**Arduino robot car: classroom kit**

**Who and why**
- Pupils of 10 to 14 build, wire and program their own car. Schools want one kit for mechanics, wiring and code.
- 200 kits a year.

**What it must do**
- Carry 0.4 kg (4 N) of pupils' add-ons on top.
- Reach 0.5 m/s on a level floor at nominal voltage, and climb a 1:12 ramp loaded.
- Take orders over Bluetooth from an Android phone or laptop.
- Offer two front lights and a sound for first exercises.
- Run 2 h per charge at 6 W, from a 7.4 V nominal supply.

**Must fit**
- Arduino Uno-format controller: 68.6 x 53.4 mm, four 3.2 mm holes, sockets at 2.54 mm pitch.
- School chargers: USB type C, 5 V, 1 A.
- Storage compartment: 240 long, 230 wide, 120 mm high, car fully wired.
- Mass below 600 g.

**Rough use**
- 60 N pressed down midway between its floor contacts.
- 150 N on the foremost point, from a wall at full speed.
- 45 N rearward on the top edge of anything standing at the front.
- 45 N horizontally, either way, when a part trailing on the floor catches a door sill.
- Indoors; stored on sunny windowsills, up to 50 °C.
- A held wheel or a short circuit must not become a hazard. Electric toy safety to EN IEC 62115.

**Cost and making**
- Parts and material: at most €45 a kit. Tooling: at most €300 in all.
- We are a small pupils' firm with desktop filament printers, bed 250 x 210 mm.
- We can solder and glue before packing. Pupils get only screws, plugs and hand tools.

The designer's answer:

**What the numbers ask for**

I start with the ramp. A 0.555 kg car with 0.4 kg aboard weighs 9.4 N. A 1:12 slope takes 0.78 N of that, and I allow 4% for rolling, 0.37 N. On a 65 mm wheel that is 1.15 N x 0.0325 m, or 0.019 N m for each of two driven wheels. This is toy gear motor territory. The rough use is harder: 60 N on the deck, and 150 N on whatever leads into a wall.

**Two wheels and two balls**

Four driven wheels would carry a load in any corner. But a gear motor with its wheel weighs 70 g, so two more, less the two ball units they replace, bring the car to about 0.62 kg before their housings. That breaks the 600 g limit and adds cost. I drive two wheels, steer by their difference in speed, and let the tail run on ball transfers 154 mm behind the axle. A swivelling castor would need room to swing, and it kicks the tail sideways on reversing.

One ball on the centre line isn't enough. The free area for add-ons is at the right rear, and a load in its corner would tip the car. So a second ball unit stands under the battery box, 49 mm to the right of the first; any nearer than 48 mm, their flanges would overlap. It stands 0.2 mm lower, so it carries the tail, and the first ball catches a push on the left.

Everything hangs from or stands on one deck. With the cells on top and the boards above them, the 22 mm battery box would lift the lead loops from about 100 to about 122 mm, over the 120 allowed. So the cells go underneath at the right rear and the boards on top. The deck is 146 mm wide between the tyres and 212 mm long.

**Drive and supply**

I buy the common 48:1 gear motor: 200 rpm at 6 V, rated 0.03 N m and 0.078 N m stalled. The ramp needs 0.019. The bridge driver, an L298N module, loses about 2 V, which leaves 5.4 V and 180 rpm unloaded. With the drop under load that is about 0.55 m/s. A MOSFET bridge would waste less. This module has screw terminals that pupils can use, it is cheap, and its 2 A a channel covers the 1.2 A stall.

When a child leans on the deck, the left wheel may carry 25 N: 15 of the child's 60 N, 8 more because the second ball stands off the centre line, and 2 of the car's own weight. The shaft is weakest where its flats begin, 19.5 mm inboard of the tyre's middle. There the acetal alone would see about 49 MPa, against the 60 or so at which it yields, and the 2 mm steel axle inside relieves it.

For 7.4 V I compare six AA NiMH cells, roughly 155 g, with two 18650 lithium cells at 90 g. The lithium pair wins on mass and room. Two hours at 6 W is 12 Wh, so the cells must hold at least 1.62 Ah; I would order 2 Ah or more. They need a protection board, which sits right behind the pack's end terminals, then a 3 A resettable fuse and a rocker switch at the tail's edge. A charger module takes USB type C. A Schottky diode feeds the controller, so its own sockets cannot feed the cells.

A held wheel is awkward, because behind the bridge its current is too close to working current for an ordinary fuse. Each motor therefore gets a self-resetting thermal fuse on its can, opening at 60 °C.

**Printed pieces, and why not moulds**

A single €2,000 mould would add €10 to each of the first year's 200 kits and break the tooling budget by itself. Seven printed pieces need no tools. PLA softens too near 50 °C, so all seven are PETG.

The deck prints flat, 3 mm thick, with its board posts and radio straps upward. Over its ears it is 163 mm wide, so with a 4 mm brim it takes 220 x 171 mm of the bed. A 60 N lean gives 30 N x 77 mm = 2,310 N mm. Across the 141 mm left beside the radio latch's slot, that is 11 MPa. The bare plate would sag about 7 mm; the pieces screwed beneath it stiffen it. These figures are for solid plastic. A sparsely filled deck needs solid skins of at least 0.6 mm above and below; the stress is then 14 MPa, against the 45 or so at which PETG yields.

Each gear motor drops into an open-topped trough, 24 mm wide, printed on its floor. The inner wall stops 0.8 mm short of the can's rear end, just ahead of the capacitor. If it stopped at the fin for the leads, 3.8 mm of a hot can would lie within a finger's reach. The trough hangs on one screw ahead of the wheel's axis and one in a deck ear behind the tyre. Both go in from above, clear of the tyre.

The battery box has 1.6 mm walls, a tail bay for the switch and a side bay for the charger. The deck is its lid, so nobody reaches the cells without a screwdriver.

The lamp bracket is printed solid. Each LED goes in from the front, and its flange bears on a shoulder: 150 N over about 18 mm² is 8 MPa. A 45 N knock on the top edge puts 7 MPa across the layers where the 3.4 mm plate meets its foot; the bond between PETG layers holds about 20.

The caster post is a 22 mm tube with a flange. The sill's 45 N acts 34 mm below the deck, so 1,540 N mm goes into the joint. When the car backs into a sill, a toe on the flange gives the two screws a 12.5 mm lever, and they share 123 N. Without the toe the lever is 4.5 mm and they share 340 N. If only the deck's strip over the flange works, it sees about 22 MPa, or 28 if its skins carry everything.

The second ball unit is screwed to the battery box through a 2.4 mm spacer. Its screws end in solid bosses, one outside the tail bay and one beside the switch, so neither reaches a lead. The sill's 45 N acts 12 mm below the box, and with the flange's 16 mm lever the two screws share 34 N. The box's own screws stand far apart, and neither sees more than about 17 N.

**Leads**

Two 12 mm square holes, 24 mm either side of the centre line, pass the leads through the deck. Signal leads cross underneath and rise ahead of the controller. The motor leads are tied to a fin on each housing and the supply leads to the box wall, so a tug doesn't reach a solder joint.

**Building it**

The firm presses 16 lock nuts into tapered hexagon pockets, so pupils need no spanner there. Only the two lamp nuts want one. The firm also solders the motors' capacitors and fuses, wires the battery box, screws the second ball unit under it and glues the LEDs. Pupils slide in the radio and plug its leads, screw on the boards, lamps and caster, then hang the drives and the box. They plug in or screw down the other leads and push on the wheels last. Two screws release the box for new cells.

**Check against the brief**

- Size: met. 216 long over the lamps, 204 wide, about 100 high if the leads are dressed as planned.
- Mass: to be tested. I estimate about 555 g with sparsely filled prints; solid ones would bring it to about 630 g, so they must stay sparse.
- 0.4 kg on top: met, even in the right rear corner. There the load's 4 N act 12 mm outside the line from the right tyre to the second ball, and the car's own 5 N act 60 mm inside it: 48 against 300 N mm. With the first ball alone it would be 54 and 36 mm, 216 against 180 N mm, and the car would tip.
- Speed: to be tested. I work out 0.55 m/s at 7.4 V, but half a volt more lost in the bridge brings it to about 0.5. It also falls as the cells empty.
- Ramp: to be tested. The motors have the torque, 0.019 of 0.03 N m. With the load in the right rear corner, the first ball alone would let the left tyre lift, and that tyre must pull about 0.58 N. With the second ball, 300 - 48 = 252 N mm hold it down. It stands 172 mm from the line between the right tyre and that ball, so it carries about 1.5 N, and a friction coefficient of about 0.4 will do.
- 2 h at 6 W: to be tested. 7.4 V is met. Recharging that much at 0.5 A takes over three hours.
- 60 N lean: met, given the deck's solid skins. Deck 14 of 45 MPa, shaft at most 49 of 60 MPa, and a ball unit takes at most about 32 of its 100 N.
- 150 N into a wall: to be tested. The shoulder is safe, but the bracket's foot is cut by its bolt channels.
- 45 N on the front edge: met, 7 of 20 MPa.
- 45 N at a sill: met, 28 of 45 MPa in the deck's skins. The balls' cups clear the floor by little more than 4 mm, so they will catch often.
- 50 °C storage: met for the printed pieces by the choice of PETG, which softens at about 80 °C; to be tested for the lithium cells, which age faster in that heat.
- Held wheel, short circuit and EN IEC 62115: to be tested. I estimate that with a 75 °C fuse a stalled can might reach 87 °C before the fuse has acted, which is above PETG's softening point. The deck is 1.7 mm above the can, and the housing's side wall 2 mm beside it. So the fuses open at 60 °C, which with the same 12 °C overshoot stops the can near 72 °C, and the troughs keep fingers off it. Before release, a test with a held wheel has to confirm that, and a loaded climb that they don't cut out early. The bridge's heat sink stands open to fingers and takes about 2 V x 1.2 A = 2.4 W for each held motor, so the same test must measure it. If it gets too hot to touch, it needs a guard, which isn't in the model yet.
- Controller, USB type C, Bluetooth, lights and sound: met. The radio shares the controller's serial port, so one lead comes off to load a program. The buzzer is held only by its leads.
- Printer bed and pupils' tools: met.
- Tooling: met, since no piece needs any.
- €45 a kit: not costed. Every part must be priced at 200 kits before release. Stock motors, wheels and modules serve it, as does printing.

design.py (build123d, millimetres) builds the pieces and their assembly, and ends with product, the parts list, where each made piece names the folder of its shop programs. Its other words: bodies: what moves as one, the first standing still; joins: how the copies of a body hold; joints: a tree, each at 0 in the pose drawn; flexible: thin and springy; couples: gears, screws, belts and cables; rolls: how it runs on the floor; cables: drawn only; order: each copy with the way it comes from, and how far; show: about six seconds of the product at work; along: threaded on before the wire is fixed; in_place: wound, tied or threaded where it sits; carries: the load of its use; yearly: how many are made in a year; spec: the ratings, loads, sizes and flows of such a product; drives: what moves each axis. Part 1 of 3:

FILE: design.py
"""A two-wheeled teaching car. The axle lies along x, the car drives toward -y, its left side is +x."""

from math import acos, cos, dist, pi, radians, sin, tan

from build123d import *


BASE = (Align.CENTER, Align.CENTER, Align.MIN)
SIDES = (-1, 1)  # right, left

# Fasteners: ISO 7045 M3 (head, height), ISO 10511 M3 (flats, height of the hexagon, whole height), ISO 4017 M3 (height of the head)
M3, M3_CLEAR, M3_HEAD, M3_NUT, LOCK_NUT_H, HEX_HEAD_H = 3, 3.4, (5.6, 2.4), (5.5, 2.4), 4, 2
TRAP, TRAP_DEEP = (5.7, 5.4), 2  # hexagon pockets that the nuts are pressed into: flats at the mouth and at the floor
TAPPER, TAPPER_L, TAPPER_HEAD, TAPPER_PILOT = 3.5, 9.5, (6.6, 2.9), 2.8  # ISO 7049 tapping screws of the ball transfer
LEAD_IN = 0.4

# Leads, and the ties (width, thickness) that keep a pull off their solder joints
JUMPER_D, POWER_D, TIE, TIE_HEAD, TIE_SLOT = 1.3, 1.6, (2.5, 1), (3.5, 4.5, 4.5), (3, 1.6)

# Stock 65 mm wheel for the TT motor: z runs outward from its inner face
TYRE_D, WHEEL_W, WHEEL_X = 65, 26, 76
AXLE_Z = TYRE_D / 2
RIM_R, RIM_WALL, RIM_DRAFT = 26.5, 2.4, 1
LAND_H, LAND_W = 0.6, 20  # keeps the tyre's beads apart
WEB_Z, WEB_T, SPOKE_T = 21.6, 1.8, 3
SPOKES, SPOKE_W, WINDOW_R, WINDOW_NOSE = 5, (12, 5), 21, 4.5  # width of a spoke at the centre and at the barrel
DISH_R, DISH_DEEP, CAP_R, CAP_H = 8, 1, 5.5, 2
HUB_D, HUB_OUT, HUB_CORE, HUB_PLAY, RIB_T, RIB_H = 9.5, 4.5, 3.5, 0.1, 1.4, 6
CRUSH, CRUSH_R, CRUSH_PITCH = 0.2, 0.4, 2.2  # four crush ribs, this much closer than the shaft's flats
TREAD_DEEP, TYRE_WALL, TYRE_BULGE, TYRE_CROWN, SHOULDER_R, BEAD_SQUEEZE = 0.7, 2, 0.2, 0.2, 1.5, 0.9  # the beads are stretched by 3.5%
TREADS, BLOCK_L, CHEVRON_L, CHEVRON_SLANT = 25, 6.2, 5.6, 3.6
CHEVRON_ROW, SHOULDER_ROW = (0.5, 6.8), (8, WHEEL_W / 2 + TYRE_BULGE)

# TT gear motor, 48:1: x along the output shaft, y toward the motor
MOTOR_X = 59
CASE_W, CASE_H, CASE_L, CASE_R, CASE_WALL = 18.8, 22.4, 37, 4.5, 1.2
CASE_NOSE = -CASE_H / 2
MOTOR_FACE = CASE_NOSE + CASE_L
LUG_L, LUG_H, LUG_T, LUG_HOLE = 5, 5, 2.8, 2.8
CRADLE_L, CRADLE_W, STRAP_W, STRAP_T, HOOK_Y, HOOK = 11, 17.2, 8, 0.8, 30.5, (2.5, 4)
BOLT_Y, BOLT_PITCH, BOLT_HOLE = 20.3, 17.5, 3.1
CASE_SCREW_AT, CASE_SCREW, CASE_SCREW_HEAD = (23, 5.4), (1.7, 12), (3.2, 1.3)
SHAFT_D, SHAFT_FLATS, SHAFT_L, FLAT_L = 5.4, 3.7, 37, 8
PEG_D, PEG_H, PIN_D, PLAY = 4, 1.5, 2, 0.06
CAN_D, CAN_W, CAN_L, CAN_WALL, CAP_L = 20, 15, 20, 0.5, 5  # size 130 motor
NOSE_BOSS, TAIL_BOSS, ROTOR_OUT, COMMUTATOR_D = (6, 1.6), (10, 2), 9.5, 4
MOTOR_TAIL = MOTOR_FACE + CAN_L + CAP_L
TAG_Y, TAG_Z = MOTOR_TAIL - CAP_L / 2, 7
MOTOR_FUSE, MOTOR_FUSE_Y, MOTOR_FUSE_PITCH = (5.4, 13.5, 2.4), 37.2, 2.6  # thermal fuse under each motor's can: body, front end, its leads' pitch
MODULE, BACKLASH, PRESSURE_ANGLE, LAST_SHIFT = 0.5, 0.05, 20, 0.4
PINION_Z, CROWN_Z, SMALL_Z, LARGE_Z, LAST_Z, OUTPUT_Z = 8, 24, 15, 30, 9, 36  # tooth counts
PIN_Y = MODULE * (SMALL_Z + LARGE_Z) / 2
GEAR_END = CASE_W / 2 - CASE_WALL - 0.1
CROWN_X, SECOND_X, THIRD_X, OUTPUT_X = (-4, -2.7, 1.4), (-1, 1, 4.7), (2.8, 4.6, GEAR_END), (5.2, 7.6)

# Deck
DECK_W, DECK_FRONT, DECK_REAR, DECK_T, DECK_R = 146, -41, 171, 3, 18
DECK_Z = AXLE_Z + CASE_H / 2 + 0.5
TOP = DECK_Z + DECK_T
EAR_AT, EAR_R, NOSE_AT = (77, 42), 4.5, (66.5, -20)
WAY_AT, WAY = (24, 49.5), (12, 12, 3)  # two holes for the leads
POST_D, POST_H, POST_BLEND, POST_PEG, PCB_T = 6.5, 4, 1.5, 2.9, 1.6
POST_RELIEF = (2.8, 2.2)  # room (width, depth) for the controller's solder joint that lies next to a post
PCB_Z = TOP + POST_H
PCB_TOP = PCB_Z + PCB_T
EAR_T = 5  # lugs of all that hangs under the deck
LUG_NUT_Z = DECK_Z - EAR_T + TRAP_DEEP
PILOT_D, PILOT_H, PILOT_PLAY = 2.4, 1.2, 0.4  # pegs that locate the housings and the box in the deck

# Motor housing
HOUSING_W, HOUSING_FRONT, HOUSING_REAR, HOUSING_FLOOR, HOUSING_PLAY = 24, -14.4, 55, 2, 0.15
HOUSING_PILOTS = [(-7, -12.9), (12, EAR_AT[1])]
HOUSING_OPEN, ANCHOR_Y = 45, 42  # the inner wall ends here, ahead of the motor's capacitor, and keeps fingers off the can; rear face of the fin below
FUSE_GAP, FUSE_GAP_Y = 12, 36  # the floor is open under the motor's fuse (width, front end)
NUT_PAD_W, NUT_GAP = 11, 4.4  # pad on the inner wall for the nuts of the motor's bolts, and the gap over the upper one
ANCHOR, ANCHOR_TIE = (10, 2.4, 5), 6.5  # fin that the motor's leads are tied to (length, thickness, top above the axle)

# Battery box
BOX_X, BOX_Y, BOX_H, BOX_WALL = (-72.5, -13.5), (56, 141), 22, 1.6
BOX_MIDDLE = sum(BOX_X) / 2
TAIL_W, TAIL_Y, NECK_R = 35, 165, 5  # tail bay, which brings the switch to the deck's rear edge
SIDE_X, SIDE_Y, VENT, VENT_PITCH = 12.5, (107, 129), (2, 8), 5  # side bay for the charger
BOX_ROOMS = [(BOX_X, BOX_Y), ((BOX_MIDDLE - TAIL_W / 2, BOX_MIDDLE + TAIL_W / 2), (SIDE_Y[1], TAIL_Y)), ((BOX_MIDDLE, SIDE_X), SIDE_Y)]
BOX_EARS, BOX_KEY = [(-64.5, 146), (-39, 51)], 3  # the front peg stands aside, so that the box fits one way only
BOX_PILOTS = [(BOX_EARS[0][0], BOX_Y[1]), (BOX_EARS[1][0] + BOX_KEY, BOX_Y[0])]
BOX_FLOOR = DECK_Z - BOX_H + BOX_WALL
BOX_NOTCH, BOX_NOTCH_X, VIN_NOTCH, VIN_NOTCH_Y, BOX_TIE_Y, TIED = (6, 6), -22.2, (6, 4), 67, 74, 3  # for the three supply leads
BOX_TIE_Z = DECK_Z - TIE_SLOT[1] - TIED * POWER_D / 2
HOLDER_AT, HOLDER, HOLDER_WALL = (-49.9, 98.5), (41, 77, 20.2), 1.2
HOLDER_HOLES, HOLDER_SEAT, HOLDER_WELL, HOLDER_PEG = 20, 2, 7, 3.2  # it stands on two pegs, and the deck shuts it in
CELL_D, CELL_L, CELL_PITCH, CELL_BAY, CELL_GRIP, RIVET_H = 18.4, 65, 19.6, 18.7, 3.2, 1.6
SWITCH_Z, SWITCH_BODY, SWITCH_TAGS, TAG_T, PANEL_PLAY = DECK_Z - BOX_H / 2, (12.7, 19, 11), (7, 6.1), 0.8, 0.3
GUARD_Y, GUARD = 143.5, (30, 9, 1)  # protection board, right behind the pack's two end terminals
FUSE_D, FUSE_REACH, FUSE_DROP, DIODE, DIODE_LEGS = 11, 6.5, 7, (2.7, 5.2), (5.2, 1.5)  # both stand on the switch's tags
FUSE_T, FUSE_PITCH, LEG = 3, 5, 0.8
CHARGER, CHARGER_PLAY, CHARGER_STOP = (37, 18, 1.2), 0.2, (2.6, 3)  # its stops (width, height)
USB_C, USB_C_OUT, USB_C_PLUG = (7.35, 8.94, 3.26), 1, (13, 6.8)  # USB type C: shell, its overhang, opening for the plug's body
CHARGER_AT = (SIDE_X - BOX_WALL - CHARGER_PLAY - USB_C_OUT, sum(SIDE_Y) / 2, BOX_FLOOR)

# Tail caster: a CY-15A ball transfer under a printed post
CASTER_Y, BALL_D, BALL_PLAY = 154, 15.9, 0.05
TRANSFER_FLANGE, TRANSFER_H, TRANSFER_PITCH, TRANSFER_HOLE, CUP_D, CUP_LIP = (48, 32, 1.6), 20, 38, 4, 27, 3.5
CASTER_SCREWS = [(-20, 146), (25, 146)]  # the left screw, behind the barrel jack
CASTER_D, CASTER_BORE, CASTER_BOSS, CASTER_TOE, GUSSET_T, GUSSET_H = 22, 17, 8, 16, 4, 14

# Right ball: a second CY-15A under the battery box, a little lower than the first, so that it carries the tail
RIGHT_BALL_X, BALL_DROP = -49, 0.2
SPACER_T = DECK_Z - BOX_H - TRANSFER_H + BALL_DROP
BALL_BOSSES, BALL_BOSS = [(-72, -59.5), (-33, -26.5)], (7, 7)  # from and to along x: outside the tail bay, and in it beside the switch (width, height)
BALLS = [(0, BALL_D / 2), (RIGHT_BALL_X, BALL_D / 2 - BALL_DROP)]  # x and z of the balls' centres

# Lamp bracket
LAMP_W, LAMP_H, LAMP_T, FOOT_L, FOOT_H = 40, 17, 3.4, 13, 5
LAMP_X, LAMP_Z, LAMP_SCREW_Y, LED_D, LED_SEAT, LED_DEEP = 14, 9.5, -33.5, 5, 6.1, 4.4
LED_BOSS, LED_SHOULDER, LED_SLOT = 9.4, 2.2, (6.2, 1.4)  # a boss behind each lamp, slotted for its legs, takes a crash on its dome
LAMP_RIB = 3  # a rib beside each boss leads the blow into the foot
LAMP_SINK, HEAD_PLAY = 2, 0.2  # the bolts' heads slide into channels under the bosses

# Radio under its two straps
RADIO_X, RADIO_Y, RADIO, RADIO_LIFT, RADIO_CHIP = -11, 84.5, (16, 37, 1.2), 2, 2.2
RADIO_PLAY, RAIL_W, LIP_W, RADIO_STOP = 0.2, 2.2, 1.2, (8, 1.6)
FLARE, RAIL_OUT, RAIL_RAMP = (1, 2.5), 7, 3.5  # lead-ins: the straps' mouths (width, length) and the rails ahead of them
TONGUE, TONGUE_SLIT, BARB = (3.4, 26), 0.8, (7, 0.8, 0.6)  # latch under the radio (width, length) and its barb (length, height, crest)
BRIDGE_Y, BRIDGE_W, BRIDGE_H, BRIDGE_STRAP, BRIDGE_BLEND = (87, 121), 24, 7.6, 8, 1

# Jumper plugs and strips at 2.54 pitch
PITCH, PIN, PIN_L, PIN_HOLE, PLUG, STRIP_H, BAR_H = 2.54, 0.64, 6, 1, (2.5, 14), 8.5, 2.5
BUZZER_AT, BUZZER_TURN, BUZZER_ROLL, BUZZER, BUZZER_PITCH, BUZZER_PIN = (-56, 71), -36, 50, (12, 9.5), 7.6, 7.5

# Controller: a stock Arduino Uno R3 clone; x runs from the USB end
UNO_AT = (14.5, 135.5)
UNO_OUTLINE = [(0, 0), (66.04, 0), (66.04, 2.54), (68.58, 5.08), (68.58, 37.85), (66.04, 40.39), (66.04, 51.82), (64.52, 53.34), (0, 53.34)]
UNO_SCREWS, UNO_PEGS, PCB_HOLE = [(13.97, 2.54), (66.04, 35.56)], [(15.24, 50.8), (66.04, 7.62)], 3.2
STRIPS = {"power": (27.94, 2.54, 8), "analog": (50.8, 2.54, 6), "high": (18.8, 50.8, 10), "low": (45.72, 50.8, 8)}
USB_AT, USB, USB_BACK = (7, 38.1), (16.5, 12, 11), 1.5  # USB type B
USB_PINS = [(-x, y, 0.92) for x in (0, 2) for y in (-1.25, 1.25)] + [(-4.71, y, 2.33) for y in (-6.02, 6.02)]
JACK_AT, JACK, JACK_BACK = (10, 7.62), (14.5, 9, 11), 0.8  # barrel jack 5.5 x 2.1
JACK_PINS = [(0, 0, 90), (-6, 0, 90), (-3, -4.7, 0)]
MCU_AT, RESET_AT, SMALL_CANS, SMALL_CAN = (42, 27), (6, 49.7), [(16.4, 11.5), (24, 11.5)], (6.3, 5.4)
SERIAL_AT, REGULATOR_AT, INLET_DIODE_AT, ICSP_AT, CRYSTALS = (18, 35), (6.5, 18), (22, 2.9), (64.9, 27.9), [(17, 26.5, 0), (27.5, 28, 90)]
SPARE_HOLES = [(56, 16.5, 6, 3), (55, 47, 8, 1), (30, 47, 10, 1), (57, 6.5, 5, 1), (37, 6.5, 8, 1), (56, 41, 4, 2)]  # solder fields: middle, columns, rows
UNO_CHIP_PARTS, CHIP_PART = [(16, 19.5, 5), (21, 41.5, 7), (32, 36, 2), (34, 12, 3)], (0.8, 1.6, 0.5)  # rows of 0603 parts: middle, count

# Driver: the stock red L298N module
DRIVER_AT, DRIVER, DRIVER_HOLE = (0, 8.5), 43, 18.5
DRIVER_SCREWS = [(s * DRIVER_HOLE, s * DRIVER_HOLE) for s in SIDES]
DRIVER_PEGS = [(s * DRIVER_HOLE, -s * DRIVER_HOLE) for s in SIDES]
SINK_Y, SINK_W, SINK_H, SINK_BASE, SINK_FINS, SINK_WINGS, FIN_T, FINS, SINK_HOLE = -9.5, 23, 24, 4, 7, 4.5, 1.2, 6, 18.5
CHIP, CHIP_TAB, CHIP_LIFT, CHIP_ROWS = (20, 4.5, 10.7), (1.6, 17.5), 4, (9.58, 4.5)  # Multiwatt 15
CHIP_PINS = [((7 - k) * PITCH / 2, CHIP_ROWS[k % 2]) for k in range(15)]
TERMINAL_PITCH, TERMINAL, TERMINAL_MOUTH, TERMINAL_HOLE = 5, (7.6, 10), 3.5, 1.3
MOTOR_TERMINAL, SUPPLY_TERMINAL = (17.3, 6.5), (7, 17.6)
INPUTS_AT, JUMPERS_AT = (-8.6, 19.2), [(-4.6, 15.4), (-13, 15.4)]
BIG_CANS, BIG_CAN = [(s * 8.1, 7.6) for s in SIDES], (8, 10)
LOGIC_AT, DIODES_AT, DIODE_PITCH = (0, 8), (16.6, -7.4), 3.7  # 78M05 and two rows of four diodes


def row(count, pitch):
    """Places of a centred row."""
    return [(k - (count - 1) / 2) * pitch for k in range(count)]


def on_uno(x, y):
    return UNO_AT[0] + y, UNO_AT[1] - x


def on_driver(x, y):
    return DRIVER_AT[0] + x, DRIVER_AT[1] + y


def both(x, y):
    return [(s * x, y) for s in SIDES]


BOARD_SCREWS = [on_uno(*p) for p in UNO_SCREWS] + [on_driver(*p) for p in DRIVER_SCREWS]
BOARD_PEGS = [on_uno(*p) for p in UNO_PEGS] + [on_driver(*p) for p in DRIVER_PEGS]
DECK_SCREWS = both(*EAR_AT) + BOX_EARS + CASTER_SCREWS
NOSE_SCREWS, LAMP_SCREWS = both(*NOSE_AT), both(LAMP_X, LAMP_SCREW_Y)
HOLDER_PEGS = [(HOLDER_AT[0], HOLDER_AT[1] + s * HOLDER_HOLES) for s in SIDES]
TRANSFER_HOLES = both(TRANSFER_PITCH / 2, 0)


def across(x):
    """The plane square to the axle at x; its own x is the product's y."""
    return Plane.YZ.offset(x)


def along(y):
    """The plane square to the motor at y, looking toward the tail."""
    return Plane(origin=(0, y, 0), x_dir=(-1, 0, 0), z_dir=(0, 1, 0))


# ---------------------------------------------------------------- printed chassis


def nut_trap():
    """A pocket that grips a lock nut and keeps it from turning. Origin: on its floor; it opens toward -z."""
    with BuildPart() as trap:
        for z, flats in zip((-TRAP_DEEP, 0), TRAP):
            with BuildSketch(Plane.XY.offset(z)):
                RegularPolygon(flats / 2, 6, major_radius=False)
        loft()
    return trap.part


def radio_tunnel(grow=0):
    """The way through a strap, with lips over the board's edges. Origin: on the deck."""
    half, edge = RADIO[0] / 2 + RADIO_PLAY + grow, RADIO_LIFT + RADIO[2] + grow
    roof = edge + RADIO_CHIP + 2 * RADIO_PLAY
    side = [(half, 0), (half, edge), (half - LIP_W, edge + LIP_W), (half - LIP_W, roof)]
    with BuildSketch() as tunnel:
        Polygon(*side, *[(-x, z) for x, z in side[::-1]], align=None)
    return tunnel.sketch


def make_deck():
    """Origin: on the underside, above the middle of the axle. It lies with its nose toward +x, along the printer's bed."""
    trap, tunnel, mouth = nut_trap(), radio_tunnel(), radio_tunnel(FLARE[0])
    straps = (BRIDGE_Y[0], BRIDGE_Y[1] - BRIDGE_STRAP)
    with BuildPart() as deck:
        with BuildSketch() as outline:
            with Locations((0, (DECK_FRONT + DECK_REAR) / 2)):
                RectangleRounded(DECK_W, DECK_REAR - DECK_FRONT, DECK_R)
            with Locations((0, EAR_AT[1])):
                SlotCenterToCenter(2 * EAR_AT[0], 2 * EAR_R)
            fillet([v for v in outline.vertices() if abs(abs(v.X) - DECK_W / 2) < 0.01 and abs(v.Y - EAR_AT[1]) < 2 * EAR_R], 3)
            with Locations(both(*WAY_AT)):
                RectangleRounded(*WAY, mode=Mode.SUBTRACT)
        extrude(amount=DECK_T)
        chamfer(deck.edges().filter_by(Plane.XY), LEAD_IN)

        # Posts for the two boards: screwed ones, and ones with a peg that locates
        with Locations([(x, y, DECK_T) for x, y in BOARD_SCREWS + BOARD_PEGS]):
            Cylinder(POST_D / 2, POST_H, align=BASE)
        fillet(deck.edges(Select.LAST).group_by(Axis.Z)[0], POST_BLEND)
        with Locations([(x, y, DECK_T + POST_H) for x, y in BOARD_PEGS]):
            Cylinder(POST_PEG / 2, PCB_T, align=BASE)
        chamfer(deck.edges().group_by(Axis.Z)[-1], 0.3)
        with Locations((*on_uno(*STRIPS["high"][:2]), DECK_T + POST_H)):
            Box(POST_D, *POST_RELIEF, align=(Align.CENTER, Align.CENTER, Align.MAX), mode=Mode.SUBTRACT)

        # Two straps over the radio, each with a flared mouth
        for y in straps:
            plane = along(y).shift_origin((RADIO_X, y, DECK_T))
            with BuildSketch(plane) as strap:
                Rectangle(BRIDGE_W, BRIDGE_H, align=(Align.CENTER, Align.MIN))
                Rectangle(2 * BRIDGE_W, DECK_T / 2, align=(Align.CENTER, Align.MAX))
                corners = strap.vertices().filter_by_position(Axis.X, -BRIDGE_W / 2, BRIDGE_W / 2).group_by(Axis.Y)
                fillet(corners[0], BRIDGE_BLEND)
                fillet(corners[1], LEAD_IN)
            extrude(amount=BRIDGE_STRAP)
            extrude(plane * tunnel, amount=BRIDGE_STRAP, mode=Mode.SUBTRACT)
            loft([plane * mouth, plane.offset(FLARE[1]) * tunnel], mode=Mode.SUBTRACT)

        # The board slides up two ramps onto its rails, and on to a stop
        start, edge = BRIDGE_Y[0] - RAIL_OUT, RADIO[0] / 2 + RADIO_PLAY
        for side in SIDES:
            with BuildSketch(across(RADIO_X + side * (edge - RAIL_W))):
                Polygon((start, DECK_T), (BRIDGE_Y[1], DECK_T), (BRIDGE_Y[1], DECK_T + RADIO_LIFT), (start + RAIL_RAMP, DECK_T + RADIO_LIFT), align=None)
            extrude(amount=side * (RAIL_W + FLARE[0]))
        with Locations((RADIO_X, RADIO_Y + RADIO[1] + RADIO_PLAY, DECK_T)):
            Box(*RADIO_STOP, RADIO_LIFT + RADIO[2], align=(Align.CENTER, Align.MIN, Align.MIN))

        # Latch: the radio presses the tongue down, and the barb springs up before its edge; its back slopes at 45 degrees, so a pull of about 8 N frees the radio
        face, seat = RADIO_Y - RADIO_PLAY, DECK_T + RADIO_LIFT
        tip, crest = face - BARB[0], seat + BARB[1]
        with BuildSketch():
            with Locations((RADIO_X, tip + TONGUE[1])):
                Rectangle(TONGUE[0] + 2 * TONGUE_SLIT, TONGUE[1] + TONGUE_SLIT, align=(Align.CENTER, Align.MAX))
                Rectangle(*TONGUE, align=(Align.CENTER, Align.MAX), mode=Mode.SUBTRACT)
        extrude(amount=DECK_T, mode=Mode.SUBTRACT)
        with BuildSketch(across(RADIO_X)):
            Polygon((tip, DECK_T), (face, DECK_T), (face, seat), (face - BARB[1], crest), (face - BARB[1] - BARB[2], crest), align=None)
        extrude(amount=TONGUE[0] / 2, both=True)

        with Locations(DECK_SCREWS + NOSE_SCREWS + LAMP_SCREWS + BOARD_SCREWS):
            Cylinder(M3_CLEAR / 2, DECK_T + POST_H, align=BASE, mode=Mode.SUBTRACT)
        with Locations([(x, y, TRAP_DEEP) for x, y in BOARD_SCREWS]):
            add(trap, mode=Mode.SUBTRACT)
        with Locations(BOX_PILOTS + [at for x, y in HOUSING_PILOTS for at in both(MOTOR_X + x, y)]):
            Cylinder((PILOT_D + PILOT_PLAY) / 2, PILOT_H + PILOT_PLAY, align=BASE, mode=Mode.SUBTRACT)
    with BuildPart() as lengthwise:
        add(deck.part, rotation=(0, 0, 90))
    return lengthwise.part


def make_left_housing():
    """A trough for the gear motor, open to the deck. Origin: on the axle, in the middle of the gearbox."""
    top, floor, half = DECK_Z - AXLE_Z, -CASE_H / 2 - 0.1, HOUSING_W / 2
    nose, ear = (NOSE_AT[0] - MOTOR_X, NOSE_AT[1]), (EAR_AT[0] - MOTOR_X, EAR_AT[1])
    trap, bolts = nut_trap(), [(BOLT_Y, z) for z in row(2, BOLT_PITCH)]
    with BuildPart() as housing:
        with BuildSketch(Plane.XY.offset(floor - HOUSING_FLOOR)):
            with Locations((0, (HOUSING_FRONT + HOUSING_REAR) / 2)):
                RectangleRounded(HOUSING_W, HOUSING_REAR - HOUSING_FRONT, 0.5)
        extrude(amount=top - floor + HOUSING_FLOOR)
        chamfer(housing.edges().group_by(Axis.Z)[0], LEAD_IN)
        with BuildSketch(Plane.XY.offset(top - EAR_T)):
            SlotCenterPoint((nose[0], nose[1] + EAR_R), nose, 2 * EAR_R)
            SlotCenterPoint((ear[0] - EAR_R, ear[1]), ear, 2 * EAR_R)
        extrude(amount=EAR_T)

        # Bed for the gearbox, with a lead-in
        bed = (Align.CENTER, Align.MIN, Align.MIN)
        with Locations((0, CASE_NOSE - 2 * HOUSING_PLAY, floor)):
            Box(CASE_W + 2 * HOUSING_PLAY, 2 * HOUSING_REAR, 2 * CASE_H, align=bed, mode=Mode.SUBTRACT)
        chamfer([e for e in housing.edges().group_by(Axis.Z)[-1].filter_by(Axis.Y) if abs(abs(e.center().X) - CASE_W / 2 - HOUSING_PLAY) < 0.01], LEAD_IN)

        # Room for the motor's fuse and its leads
        with Locations((0, FUSE_GAP_Y, floor - HOUSING_FLOOR)):
            Box(FUSE_GAP, HOUSING_REAR, HOUSING_FLOOR, align=bed, mode=Mode.SUBTRACT)
        with Locations((-half, HOUSING_OPEN, floor - HOUSING_FLOOR)):
            Box(HOUSING_W, HOUSING_REAR, 2 * CASE_H, align=bed, mode=Mode.SUBTRACT)

        # Fin for the tie round the motor's leads
        with BuildSketch(along(ANCHOR_Y)):
            with Locations((half - LEAD_IN, floor - HOUSING_FLOOR)):
                Rectangle(ANCHOR[0] + LEAD_IN, ANCHOR[2] - floor + HOUSING_FLOOR, align=(Align.MIN, Align.MIN))
            with Locations([(half + ANCHOR_TIE, z) for z in row(2, 2 * JUMPER_D + TIE_SLOT[1])]):
                Rectangle(*TIE_SLOT, mode=Mode.SUBTRACT)
        extrude(amount=-ANCHOR[1])

        # Slots, open upward, for the nose lug, the shaft and the gearbox's peg
        with Locations((0, HOUSING_FRONT, -LUG_H / 2 - 0.3)):
            Box(LUG_T + 1.2, LUG_L, CASE_H, align=bed, mode=Mode.SUBTRACT)
        with BuildSketch(across(0)):
            SlotCenterPoint((0, top), (0, 0), SHAFT_D + 1.2)
        extrude(amount=half, both=True, mode=Mode.SUBTRACT)
        with BuildSketch(across(0)):
            SlotCenterPoint((PIN_Y, top), (PIN_Y, 0), PEG_D + 0.4)
        extrude(amount=half, mode=Mode.SUBTRACT)

        # Pad whose pockets hold the nuts of the motor's bolts with a flat up, clear of the deck
        with Locations((LEAD_IN - half, BOLT_Y, floor - HOUSING_FLOOR)):
            Box(TRAP_DEEP + LEAD_IN, NUT_PAD_W, top - floor + HOUSING_FLOOR, align=(Align.MAX, Align.CENTER, Align.MIN))
        with Locations([across(-half) * Pos(*at) for at in bolts]):
            add(trap, mode=Mode.SUBTRACT)
        with Locations((-half, *bolts[1])):
            Box(TRAP_DEEP, NUT_GAP, top, align=(Align.MAX, Align.CENTER, Align.MIN), mode=Mode.SUBTRACT)

        with BuildSketch(across(0)):
            with Locations(bolts):
                Circle(M3_CLEAR / 2)
        extrude(amount=half, both=True, mode=Mode.SUBTRACT)
        with Locations([(x, y, top - EAR_T) for x, y in (nose, ear)]):
            Cylinder(M3_CLEAR / 2, EAR_T, align=BASE, mode=Mode.SUBTRACT)
            with Locations((0, 0, TRAP_DEEP)):
                add(trap, mode=Mode.SUBTRACT)
        with Locations([(x, y, top) for x, y in HOUSING_PILOTS]):
            Cylinder(PILOT_D / 2, PILOT_H, align=BASE)
        chamfer(housing.edges().group_by(Axis.Z)[-1], LEAD_IN)
    return housing.part


def make_right_housing():
    left = make_left_housing()
    with BuildPart() as housing:
        add(left)
        mirror(about=Plane.YZ, mode=Mode.REPLACE)
    return housing.part


def box_plan(wall=0):
    """Outline of the box and its two bays; with a wall, the room inside."""
    with BuildSketch() as plan:
        for xs, ys in BOX_ROOMS:
            with Locations((sum(xs) / 2, sum(ys) / 2)):
                Rectangle(xs[1] - xs[0] - 2 * wall, ys[1] - ys[0] - 2 * wall)
        neck, *corners = plan.vertices().sort_by_distance((BOX_MIDDLE + TAIL_W / 2, BOX_Y[1], 0))
        fillet(neck, NECK_R + wall)
        if not wall:
            fillet(corners, 1)
    return plan.sketch


def make_battery_box():
    """Origin: that of the deck, dropped to the box's underside."""
    outline, room, trap = box_plan(), box_plan(BOX_WALL), nut_trap()
    drop = BOX_H - DECK_Z
    with BuildPart() as box:
        extrude(outline, amount=BOX_H)
        chamfer(box.edges().group_by(Axis.Z)[0], LEAD_IN)
        with BuildSketch(Plane.XY.offset(BOX_H - EAR_T)):
            for ear, wall in zip(BOX_EARS, BOX_Y[::-1]):
                SlotCenterPoint((ear[0], wall), ear, 2 * EAR_R)
            with Locations(BOX_EARS):
                Circle(M3_CLEAR / 2, mode=Mode.SUBTRACT)
        extrude(amount=EAR_T)
        with Locations([(x, y, LUG_NUT_Z + drop) for x, y in BOX_EARS]):
            add(trap, mode=Mode.SUBTRACT)
        extrude(Pos(0, 0, BOX_WALL) * room, amount=BOX_H, mode=Mode.SUBTRACT)

        # Bosses for the right ball transfer's screws, closed toward the leads
        for start, end in BALL_BOSSES:
            with Locations(((start + end) / 2, CASTER_Y, 0)):
                Box(end - start, *BALL_BOSS, align=BASE)
        with Locations([(RIGHT_BALL_X + x, CASTER_Y + y, 0) for x, y in TRANSFER_HOLES]):
            Cylinder(TAPPER_PILOT / 2, BALL_BOSS[1] - 1, align=BASE, mode=Mode.SUBTRACT)

        # Ways for the leads, and slots for their tie
        with Locations((BOX_NOTCH_X, BOX_Y[0], BOX_H)):
            Box(BOX_NOTCH[0], 4 * BOX_WALL, 2 * BOX_NOTCH[1], mode=Mode.SUBTRACT)
        with BuildSketch(across(BOX_X[1])):
            with Locations((VIN_NOTCH_Y, BOX_H)):
                Rectangle(VIN_NOTCH[0], 2 * VIN_NOTCH[1])
            with Locations([(BOX_TIE_Y, BOX_TIE_Z + drop + z) for z in row(2, TIED * POWER_D + TIE_SLOT[1])]):
                Rectangle(*TIE_SLOT)
        extrude(amount=-BOX_WALL, mode=Mode.SUBTRACT)

        with Locations((BOX_MIDDLE, TAIL_Y, SWITCH_Z + drop)):  # panel hole of a KCD1 rocker switch
            Box(SWITCH_BODY[1] + PANEL_PLAY, 2 * BOX_WALL, SWITCH_BODY[0] + PANEL_PLAY, mode=Mode.SUBTRACT)

        # Stops for the charger, which take the plug's push and pull; opening for a USB type C plug, and vents
        _, y, z = CHARGER_AT
        length, width = CHARGER[0] + 2 * CHARGER_PLAY + USB_C_OUT, SIDE_Y[1] - SIDE_Y[0] - 2 * BOX_WALL
        behind = (Align.MAX, Align.CENTER, Align.MIN)
        with Locations((SIDE_X - BOX_WALL, y, BOX_WALL)):
            with Locations((-length, 0)):
                Box(BOX_WALL, width, CHARGER_STOP[1], align=behind)
            with Locations([(0, v) for v in row(2, width - CHARGER_STOP[0])]):
                Box(USB_C_OUT, *CHARGER_STOP, align=behind)
        with BuildSketch(across(SIDE_X)):
            with Locations((y, z + drop + CHARGER[2] + USB_C[2] / 2)):
                RectangleRounded(*USB_C_PLUG, 2)
        extrude(amount=-BOX_WALL, mode=Mode.SUBTRACT)
        with BuildSketch(along(y)):
            with Locations([(v - (BOX_X[1] + SIDE_X) / 2, BOX_H - VENT[1]) for v in row(4, VENT_PITCH)]):
                Rectangle(*VENT)
                with Locations((0, VENT[1] / 2)):
                    RegularPolygon(VENT[0] / 2, 4)
        extrude(amount=width, both=True, mode=Mode.SUBTRACT)

        with Locations([(x, y, BOX_WALL) for x, y in HOLDER_PEGS]):
            Cylinder(HOLDER_PEG / 2, HOLDER_SEAT + LEAD_IN, align=BASE)
        chamfer(box.edges(Select.LAST).group_by(Axis.Z)[-1], LEAD_IN)
        with Locations([(x, y, BOX_H) for x, y in BOX_PILOTS]):
            Cylinder(PILOT_D / 2, PILOT_H, align=BASE)
        chamfer(box.edges().group_by(Axis.Z)[-1], LEAD_IN)
    return box.part


def make_lamp_bracket():
    """Origin: the middle of its front lower edge."""
    front, bolts = (Align.CENTER, Align.MIN, Align.MIN), [(x, y - DECK_FRONT) for x, y in LAMP_SCREWS]
    with BuildPart() as bracket:
        Box(LAMP_W, LAMP_T, LAMP_H, align=front)
        Box(LAMP_W, FOOT_L, FOOT_H, align=front)
        chamfer(bracket.edges().group_by(Axis.Z)[-1], LEAD_IN)

        # Seats of two 5 mm LEDs: they go in from the front, and their flanges bear on a shoulder
        with BuildSketch(along(LAMP_T)) as bosses:
            with Locations(both(LAMP_X, FOOT_H)):
                Rectangle(LED_BOSS, LAMP_Z - FOOT_H + LED_BOSS / 2, align=(Align.CENTER, Align.MIN))
            fillet(bosses.vertices().group_by(Axis.Y)[-1], 3)
        extrude(amount=LED_DEEP + LED_SHOULDER - LAMP_T)
        for side in SIDES:
            with BuildSketch(across(side * (LAMP_X - LED_BOSS / 2))):
                Polygon((LAMP_T, FOOT_H), (FOOT_L, FOOT_H), (LED_DEEP + LED_SHOULDER, LAMP_Z + 1.5), (LAMP_T, LAMP_Z + 1.5), align=None)
            extrude(amount=-side * LAMP_RIB)
        with Locations([along(0) * Pos(*at) for at in both(LAMP_X, LAMP_Z)]):
            Cylinder(LED_SEAT / 2, LED_DEEP, align=BASE, mode=Mode.SUBTRACT)
            with Locations((0, 0, LED_DEEP)):
                Box(*LED_SLOT, LED_SHOULDER, align=BASE, mode=Mode.SUBTRACT)
        chamfer(bracket.edges().filter_by(GeomType.CIRCLE).group_by(Axis.Y)[0], 0.2)

        # Channels, open to the rear, that keep the bolts from turning
        with BuildSketch(Plane.XY.offset(FOOT_H - LAMP_SINK)):
            with Locations(bolts):
                RegularPolygon((M3_NUT[0] + HEAD_PLAY) / 2, 6, major_radius=False, rotation=30)
                Rectangle(M3_NUT[0] + HEAD_PLAY, FOOT_L, align=front[:2])
        extrude(amount=HEX_HEAD_H + HEAD_PLAY, mode=Mode.SUBTRACT)
        with BuildSketch():
            for x, y in bolts:
                SlotCenterPoint((x, FOOT_L), (x, y), M3_CLEAR)
        extrude(amount=FOOT_H, mode=Mode.SUBTRACT)
        chamfer([e for e in bracket.edges().filter_by(Axis.Z).group_by(Axis.Y)[-1] if abs(e.center().X) < LAMP_W / 2 - 1], LEAD_IN)
    return bracket.part


def make_caster_post():
    """Origin: the middle of the ball transfer's seat."""
    height, trap = DECK_Z - TRANSFER_H, nut_trap()
    lugs = [(x, y - CASTER_Y) for x, y in CASTER_SCREWS]
    with BuildPart() as post:
        with BuildSketch():  # stem, with a web to each boss of the CY-15A's flange
            Circle(CASTER_D / 2)
            Rectangle(TRANSFER_PITCH, GUSSET_T)
            with Locations(TRANSFER_HOLES):
                Circle(CASTER_BOSS / 2)
        extrude(amount=height)
        with BuildSketch(Plane.XY.offset(height - EAR_T)):  # flange, with a toe against tipping
            Circle(CASTER_D / 2 + 1)
            with Locations(lugs + TRANSFER_HOLES):
                Circle(EAR_R)
            make_hull()
            SlotCenterPoint((0, -CASTER_TOE / 2), (0, -CASTER_TOE), 2 * EAR_R)
            with Locations(lugs):
                Circle(M3_CLEAR / 2, mode=Mode.SUBTRACT)
        extrude(amount=EAR_T)
        with BuildSketch(across(0)):
            Polygon((-CASTER_TOE - EAR_R / 2, height - EAR_T), (1 - CASTER_D / 2, height - EAR_T - GUSSET_H), (1 - CASTER_D / 2, height - EAR_T), align=None)
        extrude(amount=GUSSET_T / 2, both=True)
        Cylinder(CASTER_BORE / 2, height, align=BASE, mode=Mode.SUBTRACT)
        with Locations([(x, y, LUG_NUT_Z - TRANSFER_H) for x, y in lugs]):
            add(trap, mode=Mode.SUBTRACT)
        with Locations([Pos(*at) * Rot(180, 0, 0) for at in TRANSFER_HOLES]):
            CounterSinkHole(TAPPER_PILOT / 2, TAPPER_PILOT / 2 + LEAD_IN, TAPPER_L, 90)
    return post.part


def make_ball_spacer():
    """A plate between the battery box and the right ball transfer. Origin: the middle of its underside."""
    length, width, _ = TRANSFER_FLANGE
    with BuildPart() as spacer:
        with BuildSketch():
            Circle(width / 2)
            with Locations(TRANSFER_HOLES):
                Circle((length - TRANSFER_PITCH) / 2)
            make_hull()
            with Locations(TRANSFER_HOLES):
                Circle(TRANSFER_HOLE / 2, mode=Mode.SUBTRACT)
        extrude(amount=SPACER_T)
    return spacer.part


# ---------------------------------------------------------------- the bought ball transfer


def make_caster_housing():
    """Flange and cup of the ball transfer. Origin: the ball's centre."""
    length, width, thick = TRANSFER_FLANGE
    seat = TRANSFER_H - BALL_D / 2
    with BuildPart() as housing:
        with BuildSketch(Plane.XY.offset(seat)):
            Circle(width / 2)
            with Locations(TRANSFER_HOLES):
                Circle((length - TRANSFER_PITCH) / 2)
            make_hull()
            with Locations(TRANSFER_HOLES):
                Circle(TRANSFER_HOLE / 2, mode=Mode.SUBTRACT)
        extrude(amount=-thick)
        with BuildSketch(Plane.XZ) as cup:
            Polygon((0, -CUP_LIP), (BALL_D / 2 + 1, -CUP_LIP), (CUP_D / 2, 1), (CUP_D / 2, seat), (0, seat), align=None)
            fillet(cup.vertices().group_by(Axis.Y)[1], 6)
        revolve(axis=Axis.Z)
        Sphere(BALL_D / 2 + BALL_PLAY, mode=Mode.SUBTRACT)
    return housing.part


def make_ball():
    with BuildPart() as ball:
        Sphere(BALL_D / 2)
    return ball.part


# ---------------------------------------------------------------- the bought wheel


def flatted(diameter, flats):
    with BuildSketch() as section:
        Circle(diameter / 2)
        Rectangle(flats, diameter, mode=Mode.INTERSECT)
    return section.sketch


def make_rim():
    middle, slope, inner = WHEEL_W / 2, tan(radians(RIM_DRAFT)), RIM_R - RIM_WALL
    face, seat = WEB_Z + SPOKE_T, (WHEEL_W - LAND_W) / 2
    grip = MOTOR_X + SHAFT_L / 2 - WHEEL_X + HUB_OUT
    bore = flatted(SHAFT_D + HUB_PLAY, SHAFT_FLATS + HUB_PLAY)  # for the TT motor's shaft
    with BuildPart() as rim:
        # Barrel, parted in the middle of its land
        with BuildSketch(Plane.XZ) as barrel:
            land = RIM_R + LAND_H
            Polygon((inner, 0), (RIM_R, 0), (RIM_R, seat), (land, seat), (land + slope * LAND_W / 2, middle), (land, WHEEL_W - seat), (RIM_R, WHEEL_W - seat), (RIM_R, WHEEL_W),
                    (inner, WHEEL_W), (inner - 0.8, WEB_Z + WEB_T), (WINDOW_R, WEB_Z + WEB_T), (WINDOW_R, WEB_Z), (inner - slope * WEB_Z, WEB_Z), align=None)
            fillet([v for v in barrel.vertices() if min(v.Y, WHEEL_W - v.Y) < 0.01], 0.7)
        revolve(axis=Axis.Z)

        # Star of five spokes with round-nosed windows
        with BuildSketch(Plane.XY.offset(WEB_Z)) as star:
            root, tip = SPOKE_W
            with PolarLocations(0, SPOKES):
                Polygon((0, -root / 2), (inner + 0.8, -tip / 2), (inner + 0.8, tip / 2), (0, root / 2), align=None)
            fillet([v for v in star.vertices() if dist((v.X, v.Y), (0, 0)) < root], WINDOW_NOSE)
        extrude(amount=SPOKE_T, taper=10)

        # Dish and cap in the middle
        with Locations((0, 0, face - DISH_DEEP)):
            Cone(DISH_R - 1, DISH_R, DISH_DEEP, align=BASE, mode=Mode.SUBTRACT)
        with BuildSketch(Plane.XZ) as cap:
            Polygon((0, face - DISH_DEEP), (CAP_R, face - DISH_DEEP), (CAP_R - 1, face - DISH_DEEP + CAP_H), (0, face - DISH_DEEP + CAP_H), align=None)
            fillet(cap.vertices().group_by(Axis.Y)[-1].sort_by(Axis.X)[-1], 1.5)
        revolve(axis=Axis.Z)

        # Hub, and a rib behind each spoke
        with Locations((0, 0, -HUB_OUT)):
            Cone(HUB_D / 2 - 0.25, HUB_D / 2 + 0.05, WEB_Z + HUB_OUT, align=BASE)
        for k in range(SPOKES):
            with BuildSketch(Plane.XY.offset(WEB_Z).rotated((0, 0, k * 360 / SPOKES))):
                with Locations((HUB_CORE, 0)):
                    Rectangle(inner + 1 - HUB_CORE, RIB_T, align=(Align.MIN, Align.CENTER))
            extrude(amount=-RIB_H, taper=RIM_DRAFT)
        with Locations((0, 0, -HUB_OUT)):
            Cone(HUB_CORE / 2 + 0.1, HUB_CORE / 2 - 0.15, face - DISH_DEEP + HUB_OUT, align=BASE, mode=Mode.SUBTRACT)
        extrude(Pos(0, 0, -HUB_OUT) * bore, amount=grip, mode=Mode.SUBTRACT)
        chamfer(rim.faces().sort_by(Axis.Z)[0].inner_wires()[0].edges(), LEAD_IN)
        with Locations((0, 0, LEAD_IN - HUB_OUT)):
            with GridLocations(SHAFT_FLATS - CRUSH + 2 * CRUSH_R, CRUSH_PITCH, 2, 2):
                Cylinder(CRUSH_R, grip - LEAD_IN, align=BASE)
    return rim.part


def tyre_section(radius, wall=0):
    """Half section out to that radius; with a wall, the hollow inside."""
    bead, shoulder, edge = RIM_R - BEAD_SQUEEZE, radius - TYRE_CROWN, wall or -TYRE_BULGE
    with BuildSketch(Plane.XZ) as section:
        with BuildLine():
            Polyline((shoulder, edge), (bead + 2, edge), (bead, wall), (bead, WHEEL_W - wall), (bead + 2, WHEEL_W - edge), (shoulder, WHEEL_W - edge))
            ThreePointArc((shoulder, edge), (radius, WHEEL_W / 2), (shoulder, WHEEL_W - edge))
        make_face()
        fillet(section.vertices().group_by(Axis.X)[-1], SHOULDER_R)
    return section.sketch


def make_tyre():
    """A hollow shell with two rows of chevrons between two rows of shoulder blocks."""
    carcass = TYRE_D / 2 - TREAD_DEEP
    crown, shell, hollow = tyre_section(TYRE_D / 2), tyre_section(carcass), tyre_section(carcass - TYRE_WALL, (WHEEL_W - LAND_W) / 2)
    with BuildPart() as blocks:
        for side in SIDES:
            plane = Plane(origin=(carcass - 2, 0, WHEEL_W / 2), x_dir=(0, 1, 0), z_dir=(1, 0, 0))
            (a, b), (c, d), slant = CHEVRON_ROW, SHOULDER_ROW, CHEVRON_SLANT / 2
            chevron = [(slant - CHEVRON_L / 2, side * a), (slant + CHEVRON_L / 2, side * a), (CHEVRON_L / 2 - slant, side * b), (-CHEVRON_L / 2 - slant, side * b)]
            with BuildSketch(plane):
                Polygon(*chevron[::side], align=None)
                with Locations((0, side * (c + d) / 2)):
                    Rectangle(BLOCK_L, d - c + 0.2)
            extrude(amount=4)
        revolve(crown, axis=Axis.Z, mode=Mode.INTERSECT)
    with BuildPart() as tyre:
        revolve(shell, axis=Axis.Z)
        with PolarLocations(0, TREADS, start_angle=180 / TREADS / 2):
            add(blocks.part.solids())
        revolve(hollow, axis=Axis.Z, mode=Mode.SUBTRACT)
    return tyre.part


# ---------------------------------------------------------------- the bought gear motor, part by part


def spur(teeth, shift=0, half_turned=False):
    """Involute outline with a tooth on +x, or a gap if half turned."""
    pitch, angle = MODULE * teeth / 2, radians(PRESSURE_ANGLE)
    base, root, tip = pitch * cos(angle), pitch + MODULE * (shift - 1.25), pitch + MODULE * (shift + 1)
    involute = lambda a: tan(a) - a
    half = lambda r: (MODULE * (pi / 2 + 2 * shift * tan(angle)) - BACKLASH) / (2 * pitch) + involute(angle) - involute(acos(min(base / r, 1)))
    start = max(base, root)
    with BuildSketch() as outline:
        with BuildLine():
            for k in range(teeth):
                at = lambda r, side, step=0: (r * cos(a := (k + step + half_turned / 2) * 2 * pi / teeth + side * half(r)), r * sin(a))
                for side in SIDES:
                    ThreePointArc(at(start, side), at((start + tip) / 2, side), at(tip, side))
                    if root < base:
                        Line(at(root, side), at(base, side))
                Line(at(tip, -1), at(tip, 1))
                Line(at(root, 1), at(root, -1, 1))
        make_face()
    return outline.sketch


def gearbox_case():
    inside = CASE_W / 2 - CASE_WALL
    bolts = [(BOLT_Y, z) for z in row(2, BOLT_PITCH)]
    screws = [(CASE_SCREW_AT[0], s * CASE_SCREW_AT[1]) for s in SIDES]
    cradle, seat = flatted(CASE_H - 0.2, CRADLE_W), flatted(CAN_D, CAN_W)
    with BuildPart() as case:
        with BuildSketch(across(0)) as outline:
            with Locations((CASE_NOSE, 0)):
                Rectangle(CASE_L, CASE_H, align=(Align.MIN, Align.CENTER))
            fillet(outline.vertices().group_by(Axis.X)[0], CASE_R)
        extrude(amount=CASE_W / 2, both=True)
        extrude(along(MOTOR_FACE) * cradle, amount=CRADLE_L)
        extrude(along(MOTOR_FACE) * seat, amount=CRADLE_L, mode=Mode.SUBTRACT)
        with Locations((0, CASE_NOSE - LUG_L / 2, 0)):
            Box(LUG_T, LUG_L, LUG_H)
            Cylinder(LUG_HOLE / 2, LUG_T, rotation=(0, 90, 0), mode=Mode.SUBTRACT)
        with Locations([(s * (CRADLE_W + STRAP_T) / 2, HOOK_Y, 0) for s in SIDES]):
            Box(STRAP_T, *HOOK)
        with Locations(across(CASE_W / 2) * Pos(PIN_Y, 0)):
            Cylinder(PEG_D / 2, PEG_H, align=BASE)

        # Room for the gears, with bosses round bolts and screws
        with BuildSketch(across(0)) as room:
            with Locations((CASE_NOSE + CASE_WALL, 0)):
                Rectangle(CASE_L - CASE_WALL - NOSE_BOSS[1], CASE_H - 2 * CASE_WALL, align=(Align.MIN, Align.CENTER))
            fillet(room.vertices().group_by(Axis.X)[0], CASE_R - CASE_WALL)
            with Locations(bolts):
                Circle(2.5, mode=Mode.SUBTRACT)
            with Locations(screws):
                Circle(2, mode=Mode.SUBTRACT)
            with Locations([(CASE_SCREW_AT[0], z) for _, z in bolts]):
                Rectangle(4, 4, mode=Mode.SUBTRACT)
        extrude(amount=inside, both=True, mode=Mode.SUBTRACT)

        with BuildSketch(across(0)):
            Circle(SHAFT_D / 2 + PLAY)
            with Locations(bolts):
                Circle(BOLT_HOLE / 2)
        extrude(amount=CASE_W / 2, both=True, mode=Mode.SUBTRACT)
        with Locations(across(0) * Pos(PIN_Y, 0)):
            Cylinder(PIN_D / 2, CASE_W - 0.8, mode=Mode.SUBTRACT)
        with Locations(along(MOTOR_FACE - NOSE_BOSS[1])):
            Cylinder(NOSE_BOSS[0] / 2, NOSE_BOSS[1], align=BASE, mode=Mode.SUBTRACT)
        with Locations([across(CASE_W / 2) * Pos(*p) for p in screws]):
            CounterBoreHole(CASE_SCREW[0] / 2, CASE_SCREW_HEAD[0] / 2 + 0.1, CASE_SCREW_HEAD[1], CASE_SCREW[1] + 3)
    return case.part


def case_half(keep):
    whole = gearbox_case()
    with BuildPart() as half:
        add(whole)
        split(bisect_by=across(LUG_T / 2), keep=keep)
    return half.part


def make_gear_case():
    return case_half(Keep.BOTTOM)


def make_gear_cover():
    return case_half(Keep.TOP)


def make_motor_strap():
    start, end = MOTOR_FACE + 1.5, MOTOR_TAIL + TAIL_BOSS[1]
    with BuildPart() as strap:
        for grow, mode in ((STRAP_T, Mode.ADD), (0, Mode.SUBTRACT)):
            with BuildSketch() as loop:
                with Locations((0, start)):
                    Rectangle(CRADLE_W + 2 * grow, end - start + grow, align=(Align.CENTER, Align.MIN))
                fillet(loop.vertices().group_by(Axis.Y)[-1], 2.5 + grow)
            extrude(amount=STRAP_W / 2, both=True, mode=mode)
        with Locations((0, HOOK_Y, 0)):
            Box(CASE_W, *HOOK, mode=Mode.SUBTRACT)
        with Locations(along(end)):
            Cylinder(PIN_D, STRAP_T, align=BASE, mode=Mode.SUBTRACT)
    return strap.part


def make_motor_can():
    outside, inside = flatted(CAN_D, CAN_W), flatted(CAN_D - 2 * CAN_WALL, CAN_W - 2 * CAN_WALL)
    with BuildPart() as can:
        extrude(along(MOTOR_FACE) * outside, amount=CAN_L)
        fillet(can.faces().sort_by(Axis.Y)[0].edges(), 0.6)
        extrude(along(MOTOR_FACE + CAN_WALL) * inside, amount=CAN_L, mode=Mode.SUBTRACT)
        with Locations(along(MOTOR_FACE - NOSE_BOSS[1])):  # front bush
            Cylinder(NOSE_BOSS[0] / 2, NOSE_BOSS[1], align=BASE)
            Cylinder((PIN_D + PLAY) / 2, CAN_L, align=BASE, mode=Mode.SUBTRACT)
    return can.part


def make_motor_magnet():
    with BuildPart() as magnet:
        with BuildSketch(along(MOTOR_FACE + 3)):
            Circle(CAN_D / 2 - CAN_WALL)
            Circle(CAN_W / 2 - CAN_WALL, mode=Mode.SUBTRACT)
            with Locations((0, CAN_D / 2)):
                Rectangle(CAN_W - 3, CAN_D, mode=Mode.INTERSECT)
        extrude(amount=13)
    return magnet.part


def make_motor_cap():
    outside, inside = flatted(CAN_D, CAN_W), flatted(CAN_D - 3, CAN_W - 3)
    with BuildPart() as cap:
        extrude(along(MOTOR_TAIL - CAP_L) * outside, amount=CAP_L)
        fillet(cap.faces().sort_by(Axis.Y)[-1].edges(), 1)
        extrude(along(MOTOR_TAIL - CAP_L) * inside, amount=CAP_L - 1, mode=Mode.SUBTRACT)
        with Locations(along(MOTOR_TAIL - 1)):  # rear bush
            Cylinder(TAIL_BOSS[0] / 2, TAIL_BOSS[1] + 1, align=BASE)
            Cylinder((PIN_D + PLAY) / 2, CAP_L, align=BASE, mode=Mode.SUBTRACT)
        with Locations([(-CAN_W / 2, TAG_Y, s * (COMMUTATOR_D / 2 + 0.15)) for s in SIDES]):
            Box(4, 2, 0.3, mode=Mode.SUBTRACT)
    return cap.part


def make_motor_brush():
    """A leaf on the commutator, and its solder tag outside."""
    with BuildPart() as brush:
        with Locations((-CAN_W / 2 - 0.3, 0, COMMUTATOR_D / 2)):
            Box(CAN_W / 2 + 2, 2, 0.3, align=(Align.MIN, Align.CENTER, Align.MIN))
            Box(0.3, 2, TAG_Z + 1 - COMMUTATOR_D / 2, align=(Align.MIN, Align.CENTER, Align.MIN))
    return brush.part


def make_armature():
    """Shaft, three wound poles and commutator."""
    with BuildPart() as armature:
        with Locations(along(MOTOR_FACE - ROTOR_OUT)):
            Cylinder(PIN_D / 2, ROTOR_OUT + CAN_L + CAP_L + TAIL_BOSS[1] + 1, align=BASE)
        with Locations(along(MOTOR_FACE + CAN_WALL + 0.1)):
            Cylinder(COMMUTATOR_D / 2, CAN_L + CAP_L - CAN_WALL - 1.2, align=BASE)
        with BuildSketch(along(MOTOR_FACE + 5)):
            Circle(6.6)
            Circle(5.6, mode=Mode.SUBTRACT)
            with PolarLocations(6, 3, start_angle=60):
                Rectangle(3, 2, mode=Mode.SUBTRACT)
            with PolarLocations(3.5, 3):
                Rectangle(5, 2)
        extrude(amount=9)
        with BuildSketch(along(MOTOR_FACE + 3)):
            with PolarLocations(3.3, 3):
                RectangleRounded(3.4, 4.6, 1)
        extrude(amount=13)
    return armature.part


def make_motor_pinion():
    teeth = spur(PINION_Z)
    with BuildPart() as pinion:
        extrude(along(MOTOR_FACE - ROTOR_OUT) * teeth, amount=4.5)
        with Locations(along(MOTOR_FACE - ROTOR_OUT)):
            Cylinder(PIN_D / 2, ROTOR_OUT, align=BASE, mode=Mode.SUBTRACT)
    return pinion.part


def make_crown_gear():
    """Face teeth for the motor's pinion, and the first small gear."""
    back, root, end = CROWN_X
    radius, tip, small = MODULE * CROWN_Z / 2, -MODULE * (PINION_Z / 2 - 1), spur(SMALL_Z)
    with BuildPart() as tooth:
        for r, foot, land in ((radius - 0.2, 1.1, 0.38), (radius + 0.8, 1.45, 0.16)):
            with BuildSketch(Plane.YZ.offset(r)):
                Polygon((-foot / 2, root - 0.1), (foot / 2, root - 0.1), (land / 2, tip), (-land / 2, tip), align=None)
        loft()
    with BuildPart() as crown:
        with Locations(across(-GEAR_END)):
            Cylinder(PIN_D, GEAR_END + back, align=BASE)
        with Locations(across(back)):
            Cylinder(radius + 0.9, root - back, align=BASE)
        with Locations(across(0)):
            with PolarLocations(0, CROWN_Z, start_angle=180 / CROWN_Z):
                add(tooth.part)
        extrude(across(root) * small, amount=end - root)
        with Locations(across(0)):
            Cylinder((PIN_D + PLAY) / 2, CASE_W, mode=Mode.SUBTRACT)
    return crown.part


def compound_gear(large, small, planes, hub_from):
    with BuildPart() as gear:
        extrude(across(planes[0]) * large, amount=planes[1] - planes[0])
        extrude(across(planes[1]) * small, amount=planes[2] - planes[1])
        with Locations(across(hub_from)):
            Cylinder(PIN_D, planes[1] - hub_from, align=BASE)
        with Locations(across(0)):
            Cylinder((PIN_D + PLAY) / 2, CASE_W, mode=Mode.SUBTRACT)
    return gear.part


def make_second_gear():
    return compound_gear(spur(LARGE_Z), spur(SMALL_Z), SECOND_X, SECOND_X[0])


def make_third_gear():
    return compound_gear(spur(LARGE_Z, half_turned=True), spur(LAST_Z, LAST_SHIFT), THIRD_X, CROWN_X[2] + 0.1)

def shaft_end(side, hub_from):
    """One end of the output shaft, with its collar and its hub on the steel axle."""
    flats = flatted(SHAFT_D, SHAFT_FLATS)
    with BuildPart() as shaft:
        for diameter, a, b in ((4.5, hub_from, side * OUTPUT_X[1]), (7, side * OUTPUT_X[1], side * GEAR_END), (SHAFT_D, side * GEAR_END, side * (SHAFT_L / 2 - FLAT_L))):
            with Locations(across((a + b) / 2)):
                Cylinder(diameter / 2, abs(b - a))
        extrude(across(side * (SHAFT_L - FLAT_L) / 2) * flats, amount=FLAT_L / 2, both=True)
        chamfer(shaft.faces().sort_by(Axis.X)[-1 if side > 0 else 0].edges(), 0.3)
        with Locations(across(0)):
            Cylinder(PIN_D / 2, SHAFT_L - FLAT_L, mode=Mode.SUBTRACT)
    return shaft.part


def make_output_gear():
    shaft, teeth = shaft_end(1, SECOND_X[2] + 0.1), spur(OUTPUT_Z, -LAST_SHIFT)
    with BuildPart() as gear:
        extrude(across(OUTPUT_X[0]) * teeth, amount=OUTPUT_X[1] - OUTPUT_X[0])
        with Locations(across(0)):
            Cylinder(PIN_D / 2, CASE_W, mode=Mode.SUBTRACT)
        add(shaft)
    return gear.part


def make_inner_shaft():
    return shaft_end(-1, SECOND_X[0] - 0.1)


def steel_pin(length):
    with BuildPart() as pin:
        Cylinder(PIN_D / 2, length, rotation=(0, 90, 0))
        chamfer(pin.edges().filter_by(GeomType.CIRCLE), 0.2)
    return pin.part


def make_output_axle():
    return steel_pin(SHAFT_L - FLAT_L)


def make_gear_pin():
    return steel_pin(CASE_W - 0.8)


def make_motor_capacitor():
    """A ceramic disc whose legs reach the two tags."""
    with BuildPart() as capacitor:
        with Locations(across(-CASE_W / 2 - 2.4) * Pos(TAG_Y, 0)):
            Cylinder(2.5, 2, align=BASE)
        fillet(capacitor.edges().filter_by(GeomType.CIRCLE), 0.8)
        with Locations((-CASE_W / 2 - 1.4, TAG_Y, 0)):
            Cylinder(0.25, STRAP_W + 2.6)
        with Locations([across(-CASE_W / 2 - 1.7) * Pos(TAG_Y, s * (STRAP_W / 2 + 1)) for s in SIDES]):
            Cylinder(0.3, (CASE_W - CAN_W) / 2 + 1.4, align=BASE)
    return capacitor.part


# ---------------------------------------------------------------- the bought controller and driver, part by part, and what is plugged into them


def make_controller_board():
    with BuildPart() as board:
        with BuildSketch():
            Polygon(*UNO_OUTLINE, align=None)
            with Locations(UNO_SCREWS + UNO_PEGS):
                Circle(PCB_HOLE / 2, mode=Mode.SUBTRACT)
            with Locations([(x + k * PITCH, y) for x, y, count in STRIPS.values() for k in range(count)]):
                Circle(PIN_HOLE / 2, mode=Mode.SUBTRACT)
            for x, y, d in USB_PINS:
                with Locations((USB_AT[0] + x, USB_AT[1] + y)):
                    Circle(d / 2, mode=Mode.SUBTRACT)
            for x, y, turn in JACK_PINS:
                with Locations((JACK_AT[0] + x, JACK_AT[1] + y)):
                    SlotOverall(3, 1, rotation=turn, mode=Mode.SUBTRACT)
            for x, y, columns, rows in [*SPARE_HOLES, (*ICSP_AT, 2, 3)]:
                with Locations((x, y)):
                    with GridLocations(PITCH, PITCH, columns, rows):
                        Circle(PIN_HOLE / 2, mode=Mode.SUBTRACT)
        extrude(amount=PCB_T)
        with Locations([(x + d, y, PCB_T) for x, y, count in UNO_CHIP_PARTS for d in row(count, 2)]):
            Box(*CHIP_PART, align=BASE)
    return board.part


def make_driver_board():
    with BuildPart() as board:
        with BuildSketch():
            Rectangle(DRIVER, DRIVER)
            with Locations(DRIVER_SCREWS + DRIVER_PEGS):
                Circle(PCB_HOLE / 2, mode=Mode.SUBTRACT)
            pins = [(x, SINK_Y + y) for x, y in CHIP_PINS] + [(INPUTS_AT[0] + x, INPUTS_AT[1]) for x in row(4, PITCH)]
            with Locations(pins + [(x + d, y) for x, y in JUMPERS_AT for d in row(2, PITCH)]):
                Circle(PIN_HOLE / 2, mode=Mode.SUBTRACT)
            terminals = [(x, y + d) for x, y in both(*MOTOR_TERMINAL) for d in row(2, TERMINAL_PITCH)]
            with Locations(terminals + [(SUPPLY_TERMINAL[0] + d, SUPPLY_TERMINAL[1]) for d in row(3, TERMINAL_PITCH)]):
                Circle(TERMINAL_HOLE / 2, mode=Mode.SUBTRACT)
        extrude(amount=PCB_T)
    return board.part


def flat_package(size, *leg_rows):
    """A surface-mount body; each row of legs is (turn, count, pitch, width, reach from the middle)."""
    with BuildPart() as package:
        Box(*size, align=BASE)
        chamfer(package.edges().group_by(Axis.Z)[-1], 0.2)
        for turn, count, pitch, width, reach in leg_rows:
            with Locations([Rot(0, 0, turn) * Pos(0, y) for y in row(count, pitch)]):
                Box(reach, width, 0.3, align=(Align.MIN, Align.CENTER, Align.MIN))
    return package.part


def make_processor():
    """ATmega328P, TQFP-32."""
    return flat_package((7, 7, 1.2), *[(turn, 8, 0.8, 0.4, 4.5) for turn in (0, 90, 180, 270)])
